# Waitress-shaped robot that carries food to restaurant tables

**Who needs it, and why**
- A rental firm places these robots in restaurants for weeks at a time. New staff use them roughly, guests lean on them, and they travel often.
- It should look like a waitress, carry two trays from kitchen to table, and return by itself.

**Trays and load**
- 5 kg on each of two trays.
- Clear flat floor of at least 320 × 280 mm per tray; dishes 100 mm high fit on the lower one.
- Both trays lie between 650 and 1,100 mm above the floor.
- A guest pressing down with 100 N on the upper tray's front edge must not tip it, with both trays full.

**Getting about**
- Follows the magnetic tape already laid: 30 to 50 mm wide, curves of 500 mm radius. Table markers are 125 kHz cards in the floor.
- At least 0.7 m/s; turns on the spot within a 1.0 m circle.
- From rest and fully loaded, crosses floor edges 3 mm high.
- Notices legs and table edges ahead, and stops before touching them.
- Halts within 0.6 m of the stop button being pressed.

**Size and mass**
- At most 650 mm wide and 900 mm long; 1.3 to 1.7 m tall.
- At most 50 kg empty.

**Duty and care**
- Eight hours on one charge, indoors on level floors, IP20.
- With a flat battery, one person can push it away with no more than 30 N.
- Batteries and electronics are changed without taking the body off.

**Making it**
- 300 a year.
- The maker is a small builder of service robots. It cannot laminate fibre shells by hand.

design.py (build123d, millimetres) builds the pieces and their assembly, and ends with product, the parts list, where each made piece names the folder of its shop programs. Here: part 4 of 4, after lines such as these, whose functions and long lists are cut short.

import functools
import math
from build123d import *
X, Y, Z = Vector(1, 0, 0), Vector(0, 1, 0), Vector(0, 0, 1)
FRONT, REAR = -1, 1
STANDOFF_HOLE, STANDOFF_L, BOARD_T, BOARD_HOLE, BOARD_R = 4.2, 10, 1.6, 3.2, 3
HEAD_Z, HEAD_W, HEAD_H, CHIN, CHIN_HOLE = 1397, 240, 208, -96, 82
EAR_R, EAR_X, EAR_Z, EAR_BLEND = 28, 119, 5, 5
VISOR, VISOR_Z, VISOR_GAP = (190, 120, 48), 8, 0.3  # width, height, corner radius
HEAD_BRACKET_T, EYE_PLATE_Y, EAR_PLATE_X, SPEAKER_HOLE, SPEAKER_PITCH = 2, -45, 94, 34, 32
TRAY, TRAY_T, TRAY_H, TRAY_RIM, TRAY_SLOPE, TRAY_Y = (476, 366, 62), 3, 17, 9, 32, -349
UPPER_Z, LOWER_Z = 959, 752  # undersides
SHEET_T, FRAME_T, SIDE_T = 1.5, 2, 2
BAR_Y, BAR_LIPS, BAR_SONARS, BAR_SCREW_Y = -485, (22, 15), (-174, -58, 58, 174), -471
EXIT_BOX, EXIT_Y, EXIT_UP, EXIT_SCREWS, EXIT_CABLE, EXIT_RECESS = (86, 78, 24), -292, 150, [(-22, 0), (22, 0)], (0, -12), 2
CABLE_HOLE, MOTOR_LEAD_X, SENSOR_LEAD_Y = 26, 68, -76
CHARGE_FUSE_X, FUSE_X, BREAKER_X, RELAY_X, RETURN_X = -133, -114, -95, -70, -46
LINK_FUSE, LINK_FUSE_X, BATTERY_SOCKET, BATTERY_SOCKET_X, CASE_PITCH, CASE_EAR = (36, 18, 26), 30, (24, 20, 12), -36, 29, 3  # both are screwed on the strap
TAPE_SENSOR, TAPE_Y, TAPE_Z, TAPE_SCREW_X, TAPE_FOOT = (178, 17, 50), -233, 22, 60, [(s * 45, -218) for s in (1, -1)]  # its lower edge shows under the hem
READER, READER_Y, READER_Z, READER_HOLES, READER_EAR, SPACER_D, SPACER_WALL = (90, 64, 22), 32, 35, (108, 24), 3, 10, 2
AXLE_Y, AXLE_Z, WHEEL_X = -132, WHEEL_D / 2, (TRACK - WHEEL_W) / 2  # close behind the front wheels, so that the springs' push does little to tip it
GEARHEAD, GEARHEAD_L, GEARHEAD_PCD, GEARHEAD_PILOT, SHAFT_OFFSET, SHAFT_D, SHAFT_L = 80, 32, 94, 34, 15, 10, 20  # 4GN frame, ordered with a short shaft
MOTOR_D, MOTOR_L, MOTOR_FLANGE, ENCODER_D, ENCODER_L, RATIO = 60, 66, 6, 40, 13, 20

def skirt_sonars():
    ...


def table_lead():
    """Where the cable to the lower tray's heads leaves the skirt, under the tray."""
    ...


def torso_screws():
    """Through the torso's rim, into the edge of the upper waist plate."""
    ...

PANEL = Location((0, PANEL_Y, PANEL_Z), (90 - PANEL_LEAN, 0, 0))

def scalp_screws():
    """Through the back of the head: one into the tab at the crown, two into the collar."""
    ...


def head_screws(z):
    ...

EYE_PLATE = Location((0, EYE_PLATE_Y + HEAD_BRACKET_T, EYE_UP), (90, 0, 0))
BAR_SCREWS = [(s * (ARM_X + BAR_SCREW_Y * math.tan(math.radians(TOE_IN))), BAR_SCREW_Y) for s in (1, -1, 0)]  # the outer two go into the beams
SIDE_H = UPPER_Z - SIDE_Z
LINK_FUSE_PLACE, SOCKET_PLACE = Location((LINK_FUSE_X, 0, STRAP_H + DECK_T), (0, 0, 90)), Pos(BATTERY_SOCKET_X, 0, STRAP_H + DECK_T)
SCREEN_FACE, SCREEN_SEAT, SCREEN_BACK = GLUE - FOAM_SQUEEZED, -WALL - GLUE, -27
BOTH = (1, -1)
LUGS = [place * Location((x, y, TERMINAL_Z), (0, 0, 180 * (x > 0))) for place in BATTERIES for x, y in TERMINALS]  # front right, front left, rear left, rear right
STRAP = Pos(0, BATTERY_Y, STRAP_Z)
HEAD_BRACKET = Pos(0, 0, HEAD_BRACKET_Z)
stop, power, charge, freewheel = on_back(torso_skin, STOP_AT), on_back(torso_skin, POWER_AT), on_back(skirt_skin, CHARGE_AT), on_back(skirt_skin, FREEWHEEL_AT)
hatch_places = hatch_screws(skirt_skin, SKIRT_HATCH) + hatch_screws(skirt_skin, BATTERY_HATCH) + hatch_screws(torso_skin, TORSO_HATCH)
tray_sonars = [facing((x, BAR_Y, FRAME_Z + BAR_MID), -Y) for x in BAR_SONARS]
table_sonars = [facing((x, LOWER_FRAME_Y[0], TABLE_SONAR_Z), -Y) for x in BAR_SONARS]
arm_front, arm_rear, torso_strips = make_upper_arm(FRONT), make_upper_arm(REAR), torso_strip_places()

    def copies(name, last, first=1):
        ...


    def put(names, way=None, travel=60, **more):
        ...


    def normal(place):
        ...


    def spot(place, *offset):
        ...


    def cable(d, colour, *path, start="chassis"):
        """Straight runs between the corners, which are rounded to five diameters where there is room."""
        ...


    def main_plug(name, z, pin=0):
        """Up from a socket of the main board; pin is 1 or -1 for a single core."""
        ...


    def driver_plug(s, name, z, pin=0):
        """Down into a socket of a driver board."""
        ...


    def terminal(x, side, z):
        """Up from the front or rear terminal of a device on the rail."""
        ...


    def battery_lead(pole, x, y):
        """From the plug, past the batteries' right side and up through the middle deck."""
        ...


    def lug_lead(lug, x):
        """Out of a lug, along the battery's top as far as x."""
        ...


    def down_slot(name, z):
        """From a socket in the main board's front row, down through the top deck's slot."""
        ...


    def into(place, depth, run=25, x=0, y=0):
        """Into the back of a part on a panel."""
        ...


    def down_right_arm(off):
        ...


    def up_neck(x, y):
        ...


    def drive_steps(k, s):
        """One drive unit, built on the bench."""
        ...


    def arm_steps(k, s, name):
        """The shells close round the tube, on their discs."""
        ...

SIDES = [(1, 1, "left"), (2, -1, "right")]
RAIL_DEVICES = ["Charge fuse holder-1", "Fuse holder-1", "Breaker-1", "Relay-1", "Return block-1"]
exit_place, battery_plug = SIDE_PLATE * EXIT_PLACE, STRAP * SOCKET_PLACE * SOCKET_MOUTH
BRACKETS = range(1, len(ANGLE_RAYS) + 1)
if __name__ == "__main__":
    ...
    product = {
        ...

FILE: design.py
        "carries": [{"on": [tray], "newtons": 49} for tray in ("Upper tray-1", "Lower tray-1")],
        # 24 V battery: two 12 V 20 Ah blocks in series through a 25 A fuse > keyed plug > 15 A fuse > 10 A breaker; its minus goes to the return block, and from there to each board
        # The controller measures it, and parks the robot at 22.5 V
        # Charging, 29.2 V 2 A from a separate charger: socket > 4 A fuse > diode on the main board > breaker > battery, so that the socket's pins are dead when it is open
        # The charger's plug ties the third pin to minus, which holds the relays off, and tells the controller
        # 24 V drives, 7 A peak: breaker > relay contact > two driver boards (DRV8871, limited to 3.2 A) > their changeover relays > motors
        # 24 V logic, 1 A: breaker > main board > power switch > screen, tape sensor, card reader, ten sonars (RS-485), exit button, eye board, five relay coils
        # 5 V, 0.3 A: converter on the main board > controller, encoders (through the driver boards)
        # Stop: the stop switch and the freewheel switch's third contact lie in the feed of all the coils, and the controller's transistor in their return; the drivers' coils hang on two cores of their signal cables
        # The speakers hang on the screen's amplifier
        "cables": [
            *(cable(4, "red", *lug_lead(lug, LINK_FUSE_X), spot(STRAP * LINK_FUSE_PLACE, side * LINK_FUSE[0] / 2, 0, 6)) for lug, side in ((LUGS[1], FRONT), (LUGS[2], REAR))),
            *(cable(4, colour, *lug_lead(lug, 0), *(spot(STRAP * SOCKET_PLACE, x, 3.6 * side, BATTERY_SOCKET[2] / 2) for x in (-BATTERY_SOCKET_X, BATTERY_SOCKET[0] / 2)))
              for lug, side, colour in ((LUGS[0], FRONT, "red"), (LUGS[3], REAR, "black"))),
            cable(4, "red", *battery_lead(1, -124, 8), (FUSE_X + 2, 0, 390), (FUSE_X + 2, 0, 540), *terminal(FUSE_X + 2, FRONT, 540)[::-1]),
            cable(4, "black", *battery_lead(-1, -131, -10), (-90, -12, 390), (-90, -12, 540), (RETURN_X - 5, 10, 540), *terminal(RETURN_X - 5, FRONT, 540)[::-1]),
            cable(3, "red", *terminal(FUSE_X, REAR, 505), *terminal(BREAKER_X + 2, REAR, 505)[::-1]),
            cable(3, "red", *terminal(BREAKER_X - 3, FRONT, 505), *terminal(RELAY_X - 7, FRONT, 505)[::-1]),
            cable(3, "red", *terminal(BREAKER_X + 3, FRONT, 550), *main_plug("supply", 550, -1)[::-1]),
            cable(3, "black", *terminal(RETURN_X + 3, REAR, 510), *main_plug("supply", 510, 1)[::-1]),
            cable(3, "blue", *terminal(RELAY_X, REAR, 525), *main_plug("coil", 525)[::-1]),
            *(cable(3, "red", *terminal(RELAY_X + 4 + 3 * s, FRONT, 520), (RELAY_X + 9 + 3 * s, 0, 520), (RELAY_X + 9 + 3 * s, 0, 345), (RELAY_X + 9 + 3 * s, 40, 345), *driver_plug(s, "supply", 345, 1)) for s in BOTH),
            *(cable(3, "black", *terminal(RETURN_X + 2 + 2 * s, FRONT, 528), (RELAY_X + 9 + 3 * s, -10, 528), (RELAY_X + 9 + 3 * s, -10, 335), (RELAY_X + 9 + 3 * s, 34, 335), *driver_plug(s, "supply", 335, -1)) for s in BOTH),
            cable(3, "red", *into(charge, 16, 35, 2)[::-1], (CHARGE_FUSE_X, 145, 410), (CHARGE_FUSE_X, 145, 515), *terminal(CHARGE_FUSE_X, REAR, 515)[::-1]),
            cable(3, "red", *terminal(CHARGE_FUSE_X, FRONT, 565), *main_plug("charge", 565, -1)[::-1]),
            cable(2, "white", *into(charge, 16, 40, 0, 3)[::-1], (10, 140, 425), (10, 140, 490), *main_plug("charge", 490, 1)[::-1]),
            cable(3, "black", *into(charge, 16, 45, -2)[::-1], (RETURN_X - 3, 138, 420), (RETURN_X - 3, 138, 505), *terminal(RETURN_X - 3, REAR, 505)[::-1]),
            *(cable(5, "black", (s * MOTOR_LEAD_X, AXLE_Y + MOTOR_D / 2, AXLE_Z + SHAFT_OFFSET), (s * MOTOR_LEAD_X, -50, AXLE_Z + SHAFT_OFFSET), (s * MOTOR_LEAD_X, 0, 45), (s * MOTOR_LEAD_X, 0, 150), (s * 105, -8, 190), (s * 90, -8, 240), (s * 90, -8, 325), *driver_plug(s, "motor", 325), start=f"{side} drive") for _, s, side in SIDES),
            *(cable(4, "grey", (s * 12, AXLE_Y + ENCODER_D / 2, AXLE_Z + SHAFT_OFFSET), (s * 7, SENSOR_LEAD_Y, AXLE_Z + SHAFT_OFFSET), (s * 7, SENSOR_LEAD_Y, 150), (s * 30, -72, 200), (s * 12, -72, 250), (s * 12, -72, 316),
                    (s * 34, -30, 316), (s * 34, 78, 316), *driver_plug(s, "encoder", 316), start=f"{side} drive") for _, s, side in SIDES),
            *(cable(4, "black", *into(freewheel, 36, 20, 4 * s * freewheel.x_axis.direction.X, -3)[::-1], *driver_plug(s, "freewheel", 368)) for s in BOTH),
            cable(3, "yellow", *into(freewheel, 36, 20, 0, 4)[::-1], (70, 140, 480), *main_plug("freewheel", 480)[::-1]),
            cable(5, "grey", *down_slot("left driver", 360), *driver_plug(1, "signal", 360)),
            cable(5, "grey", *down_slot("right driver", 400), (53, 55, 400), *driver_plug(-1, "signal", 400)),
            cable(4, "grey", *down_slot("tape", 375), (0, SENSOR_LEAD_Y - 7, 375), (0, SENSOR_LEAD_Y - 7, 100), (0, -187, 100), (80, -207, 100), (80, -243, 100), (80, -243, TAPE_Z + TAPE_SENSOR[2])),
            cable(4, "grey", *down_slot("reader", 387), (0, SENSOR_LEAD_Y + 7, 387), (0, SENSOR_LEAD_Y + 7, 90), (0, READER_Y, 90), (0, READER_Y, READER_Z + READER[2])),
            cable(4, "grey", *main_plug("skirt", 490), (104, -158, 490), *into(skirt_sonars()[0], 18, 28, 3)),
            cable(3, "grey", *into(skirt_sonars()[0], 18, 28, -3)[::-1], *into(skirt_sonars()[1], 18, 28)),
            cable(3, "grey", *into(skirt_sonars()[1], 18, 28, -5)[::-1], spot(table_lead(), 0, 0, -35), spot(table_lead(), 0, 0, 25), *into(table_sonars[0], 18, 18, -4 * table_sonars[0].x_axis.direction.X)),
            cable(4, "yellow", *main_plug("stop", 540), (40, 36, 640), (40, 36, 1120), *into(stop, 36, 20)),
            cable(4, "black", *main_plug("power", 550), (-40, 38, 680), (-40, 38, 1120), *into(power, 30, 24)),
            cable(5, "black", *main_plug("screen", 560), (56, -30, 680), (56, -30, 1040), *into(PANEL, -SCREEN_BACK, 30, 50, -30)),
            cable(3, "black", *main_plug("eyes", 570), (50, 34, 680), (50, 34, 1050), (0, 32, 1110), *up_neck(0, 3), (0, 4, HEAD_Z + VISOR_Z), spot(HEAD_BRACKET * EYE_PLATE, 0, 0, STANDOFF_L)),
            *(cable(2.5, "black", *into(PANEL, -SCREEN_BACK, 20, s * 30, 30)[::-1], (s * 28, -40, 1172), (s * 28, 27, 1172), *up_neck(s * 2.2, -1.5), (s * 25, 0, HEAD_Z + EAR_Z), (s * (EAR_PLATE_X - 20), 0, HEAD_Z + EAR_Z)) for s in BOTH),
            cable(4, "grey", *main_plug("tray", 580), (60, 38, 640), (-66, 38, 720), (-66, -30, 820), *down_right_arm(2), (-176, -202, 939), (-176, -300, 940), *into(tray_sonars[0], 18)),
            *(cable(3, "grey", *into(a, 18, 18, 4 * sideways)[::-1], *((x + dx, BAR_Y + 44, UPPER_Z - 4) for dx in (-14, 14)), *into(b, 18, 18, -4 * sideways))
              for sideways in [tray_sonars[0].x_axis.direction.X] for a, b, x in zip(tray_sonars, tray_sonars[1:], (BAR_SCREWS[1][0] - 2, 0, BAR_SCREWS[0][0] + 2))),
            *(cable(3, "grey", *into(a, 18, 18, 4 * sideways)[::-1], *into(b, 18, 18, -4 * sideways))
              for sideways in [table_sonars[0].x_axis.direction.X] for a, b in zip(table_sonars, table_sonars[1:])),
            cable(3, "grey", *main_plug("exit", 590), (66, 42, 655), (-75, 42, 735), (-75, -30, 835), *down_right_arm(-2), (-186, -192, 941), (-206, -190, 915), (-204, -230, 886),
                  *into(exit_place, -SHEET_T - EXIT_RECESS, 27, *EXIT_CABLE)),
        ],
        "order": [
            *(step for k, s, _ in SIDES for step in drive_steps(k, s)),
            {"group": "column", "steps": [put("Column-1"), put("Column flange-1", -Z, 320), put("Column flange-2", Z, 340), put("Column foot-1", -Z), put("Column cap-1", Z),
                                          put("Arm socket-1", X), put("Arm socket-2", -X)]},
            {"group": "middle deck", "steps": [put("Middle deck-1"), put(copies("Standoff", 8), -Z, 20), put(copies("Driver board", 2), Z, 20), put(copies("Board screw", 8), Z, 20)]},
            {"group": "top deck", "steps": [put("Top deck-1"), put(copies("Standoff", 12, 9), -Z, 20), put("Main board-1", Z, 20), put(copies("Board screw", 12, 9), Z, 20),
                                            put("DIN rail-1", Z, 20), put(copies("Rail screw", 2), Z, 20), put(copies("Rail nut", 2), -Z, 20), put(RAIL_DEVICES, Z, 20)]},
            *({"group": f"bracket {n}", "steps": [put(f"Skirt bracket-{n}"), put(f"Skirt nut-{n}", Z, 15)]} for n in BRACKETS),
            *({"group": f"front wheel {k}", "steps": [put(f"Front fork-{k}"), put([f"Omni sleeve-{k}", f"Omni wheel-{k}"], -Z, 60), put(f"Front axle bolt-{k}", X * s, 65), put(f"Front axle nut-{k}", -X * s, 15)]}
              for k, s, _ in SIDES),
            {"group": "skirt rear", "steps": [put("Skirt rear-1"), *(put(f"Hatch insert-{n}", -normal(hatch_places[n - 1]), 20) for n in range(1, 9)),
                                              put("Charge socket-1", normal(charge), 30), put("Charge nut-1", -normal(charge), 25),
                                              put(["Freewheel switch-1", "Freewheel knob-1"], normal(freewheel), 50), put("Freewheel nut-1", -normal(freewheel), 45)]},
            {"group": "skirt", "steps": [put("Skirt front-1"), *(put(f"{part}-{n}", normal(p) * way, 30) for n, p in enumerate(skirt_sonars(), 1) for part, way in (("Skirt sonar", 1), ("Sonar nut", -1))),
                                         put("Cable bush-4", normal(table_lead()), 15), put("Waist plate-1", Y, 140),
                                         put("@skirt rear", Y, 120), put("Skirt strip-1", -X, 20), put("Skirt strip-2", X, 20)]},
            {"group": "torso rear", "steps": [put("Torso rear-1"), *(put(f"Hatch insert-{n}", -normal(hatch_places[n - 1]), 20) for n in range(9, 13)),
                                              put(["Stop switch-1", "Stop button-1"], normal(stop), 50), put("Stop nut-1", -normal(stop), 45),
                                              put("Power switch-1", normal(power), 45), put("Power nut-1", -normal(power), 40)]},
            {"group": "screen", "steps": [put("Screen-1"), put("Screen gasket-1", normal(PANEL), 10)]},
            {"group": "screen frame", "steps": [put("Screen frame-1"), put(copies("Screen insert", 4), normal(PANEL), 15)]},
            {"group": "torso", "steps": [put("Torso front-1"), put("@screen frame", -normal(PANEL), 20), *(put(f"Torso strip-{n}", normal(p), 15) for n, p in enumerate(torso_strips, 1)), put("@torso rear", Y, 120)]},
            *(arm_steps(k, s, side.title()) for k, s, side in SIDES),
            {"group": "sensor bar", "steps": [put("Sensor bar-1"), put(copies("Tray sonar", 4), -Y, 30), put(copies("Sonar nut", 6, 3), Y, 30)]},
            {"group": "upper frame", "steps": [put("Upper frame-1"), put(copies("Frame nut", 4), -Z, 10), put("Frame nut-5", Z, 10), put(copies("Frame beam", 2), Z, 30), put("@sensor bar", -Y, 40), put(copies("Bar screw", 3), -Z, 20)]},
            {"group": "lower frame", "steps": [put("Lower frame-1"), put(copies("Tray sonar", 8, 5), -Y, 30), put(copies("Sonar nut", 10, 7), Y, 30)]},
            {"group": "lower tray", "steps": [put("Right side plate-1"), put("Exit box-1", normal(exit_place), 30), put("Exit button-1", normal(exit_place), 40), put([*copies("Exit screw", 2), "Cable bush-2"], -normal(exit_place), 20),
                                              put("@lower frame", X, 60), put("Lower tray-1", X, 80), put("Left side plate-1", X, 90), put(copies("Lower tray screw", 4), Z, SIDE_H + 20), put(copies("Tray nut", 4), -Z, 20)]},
            {"group": "face", "steps": [put("Head front-1"), put("Visor seat-1", Y, 90), put("Visor-1", -Y, 60), put("Head tab-1", -Z, 30)]},
            {"group": "head", "steps": [put("Head bracket-1"), put([*copies("Standoff", 16, 13), "Cable bush-3"], Y, 15), put("Eye board-1", -Y, 20), put(copies("Board screw", 16, 13), -Y, 20),
                                        *(step for k, s, _ in SIDES for step in (put(f"Speaker-{k}", X * s, 30), put(copies("Speaker screw", 2 * k, 2 * k - 1), X * s, 20))),
                                        put("Head collar-1", -Z, 20), put(copies("Collar screw", 2), Z, 20), put("@face", -Y, 120), put("Head rear-1", Y, 100),
                                        *(put(f"Scalp screw-{n}", normal(p), 20) for n, p in enumerate(scalp_screws(), 1))]},
            {"group": "strap", "steps": [put("Battery strap-1"), put(copies("Battery pad", 2), -Z, 10), put(["Link fuse holder-1", "Battery socket-1"], Z, 15), put(copies("Holder screw", 4), Z, 35)]},
            put("Base plate-1"), put(copies("Base nut", 6), -Z, 15), put(copies("Base nut", 8, 7), Z, 15), put(copies("Grommet", 3), Z, 15), put("@column", Z, 40), put("Cable bush-1", -Z, 15), put(copies("Foot screw", 4), -Z, 30),
            put("Battery tray-1", Z, 100), put(copies("Battery tray screw", 4), Z, 30), put(copies("Pillar", 4), Z, 30), put(copies("Pillar screw", 4), -Z, 25),
            put("Tape bracket-1", -Z, 30), put(copies("Tape bracket screw", 2), -Z, 20), put("Tape sensor-1", -Z, 70), put(copies("Tape sensor screw", 2), Y, 15),
            put("@pivot 1", -Z, 20), put("@pivot 2", -Z, 20), put(copies("Pivot screw", 4), Z, 30), put(copies("Guide rod", 2), -Z, 30), put(copies("Rod screw", 2), Z, 30), put(copies("Spring", 2), -Z, 110),
            *(step for k, s, _ in SIDES for step in (put(f"@drive {k}", -Z, 80), put(f"Pivot pin-{k}", X * s, 60))), put(copies("Pin screw", 2), -Z, 15),
            put(copies("Stop washer", 2), -Z, 15), put(copies("Stop screw", 2), -Z, 20),
            put("@front wheel 1", -Z, 30), put("@front wheel 2", -Z, 30), put(copies("Fork screw", 4), Z, 30),
            put(copies("Caster post", 2), -Z, 30), *(put([f"Caster {part}-{k}" for part in ("stem", "fork", "wheel")], -Z, 50) for k in (1, 2)), put(copies("Caster nut", 2), Z, 20),
            put(copies("Reader spacer", 4), -Z, 30), put("Card reader-1", -Z, 30), put(copies("Reader screw", 4), -Z, 85),
            *(put(f"@bracket {n}", Z, 30) for n in BRACKETS), put(copies("Skirt washer", BRACKETS[-1]), -Z, 15), put(copies("Skirt screw", BRACKETS[-1]), -Z, 25),
            put("Battery-1", Z, 100), put("Battery-2", Z, 100), put("@strap", Z, 100), put(copies("Strap screw", 2), Z, 30), put(copies("Battery lug", 4), Z, 15), put(copies("Terminal screw", 4), Z, 20),
            put("@middle deck", path=[[0, 0, 20], [-400, 0, 0]]),
            put(copies("Pillar", 8, 5), Z, 30), put("@top deck", path=[[0, 0, 20], [-400, 0, 0]]), put(copies("Pillar nut", 4), Z, 20), put(copies("Deck screw", 4), Z, 90),
            put("@skirt", Z, 1250), put("Waist plate-2", Z, 340), put(copies("Waist screw", 4), Z, 40),
            put("@torso", Z, 340), *(put(f"Torso screw-{n}", normal(p), 25) for n, p in enumerate(torso_screws(), 1)),
            put("Neck-1", Z, 30), put(copies("Neck screw", 3), Z, 80),
            put("@arm 1", X, 150), put("@arm 2", -X, 150), put(copies("Arm washer", 2), Y, 140), put(copies("Arm screw", 2), Y, 140),
            put(copies("Arm nut washer", 2), -Y, 140), put(copies("Arm nut", 2), -Y, 140),  # through the screen's opening; each nut locks against its bolt's shoulder, and squeezes neither socket nor tube
            put("@screen", normal(PANEL), 40), put(copies("Screen screw", 4), normal(PANEL), 20), put("Bezel-1", normal(PANEL), 20),
            put(copies("Riser", 4), Z, 20), put("@upper frame", Z, 30), put(copies("Hand screw", 4), Z, 80), put(copies("Hand nut", 4), -Z, 25),
            put("@lower tray", path=[[0, 0, 70], [0, -340, 0]]), put("Upper tray-1", path=[[0, 0, 15], [0, -100, 0]]), put(copies("Upper tray screw", 4), Z, 20),
            put("@head", Z, 40), *(put(f"Head screw-{n}", normal(p), 30) for n, p in enumerate(head_screws(0), 1)),
            put("Battery plug-1", path=[[-15, 0, 0], [0, 0, 20], [0, 120, 0]]),
            put(["Skirt hatch-1", "Battery hatch-1", "Torso hatch-1"], Y, 40), *(put(f"Hatch screw-{n}", normal(p), 20) for n, p in enumerate(hatch_places, 1)),
            put("Scarf-1", in_place="tied"),
        ],
        "show": [
            {"light": True, "seconds": 0.5},
            {"move": {"roll": 700}, "seconds": 2.5},
            {"light": True, "seconds": 1},
            {"move": {"roll": 0}, "seconds": 2.5},
        ],
        "spec": {"grams": 40000, "size": [575, 805, 1501], "volts": 24, "watts": 46, "ip": 20, "run_hours": 8,
                 "loads": [{"on": "Upper tray-1", "newtons": 100, "way": [0, 0, -1], "at": [0, BAR_Y, UPPER_Z + TRAY_T]}, *({"joint": f"{side} wheel", "newton_metres": 2.9} for _, _, side in SIDES)]},  # a guest's hand on the tray; the drives' peak
    }
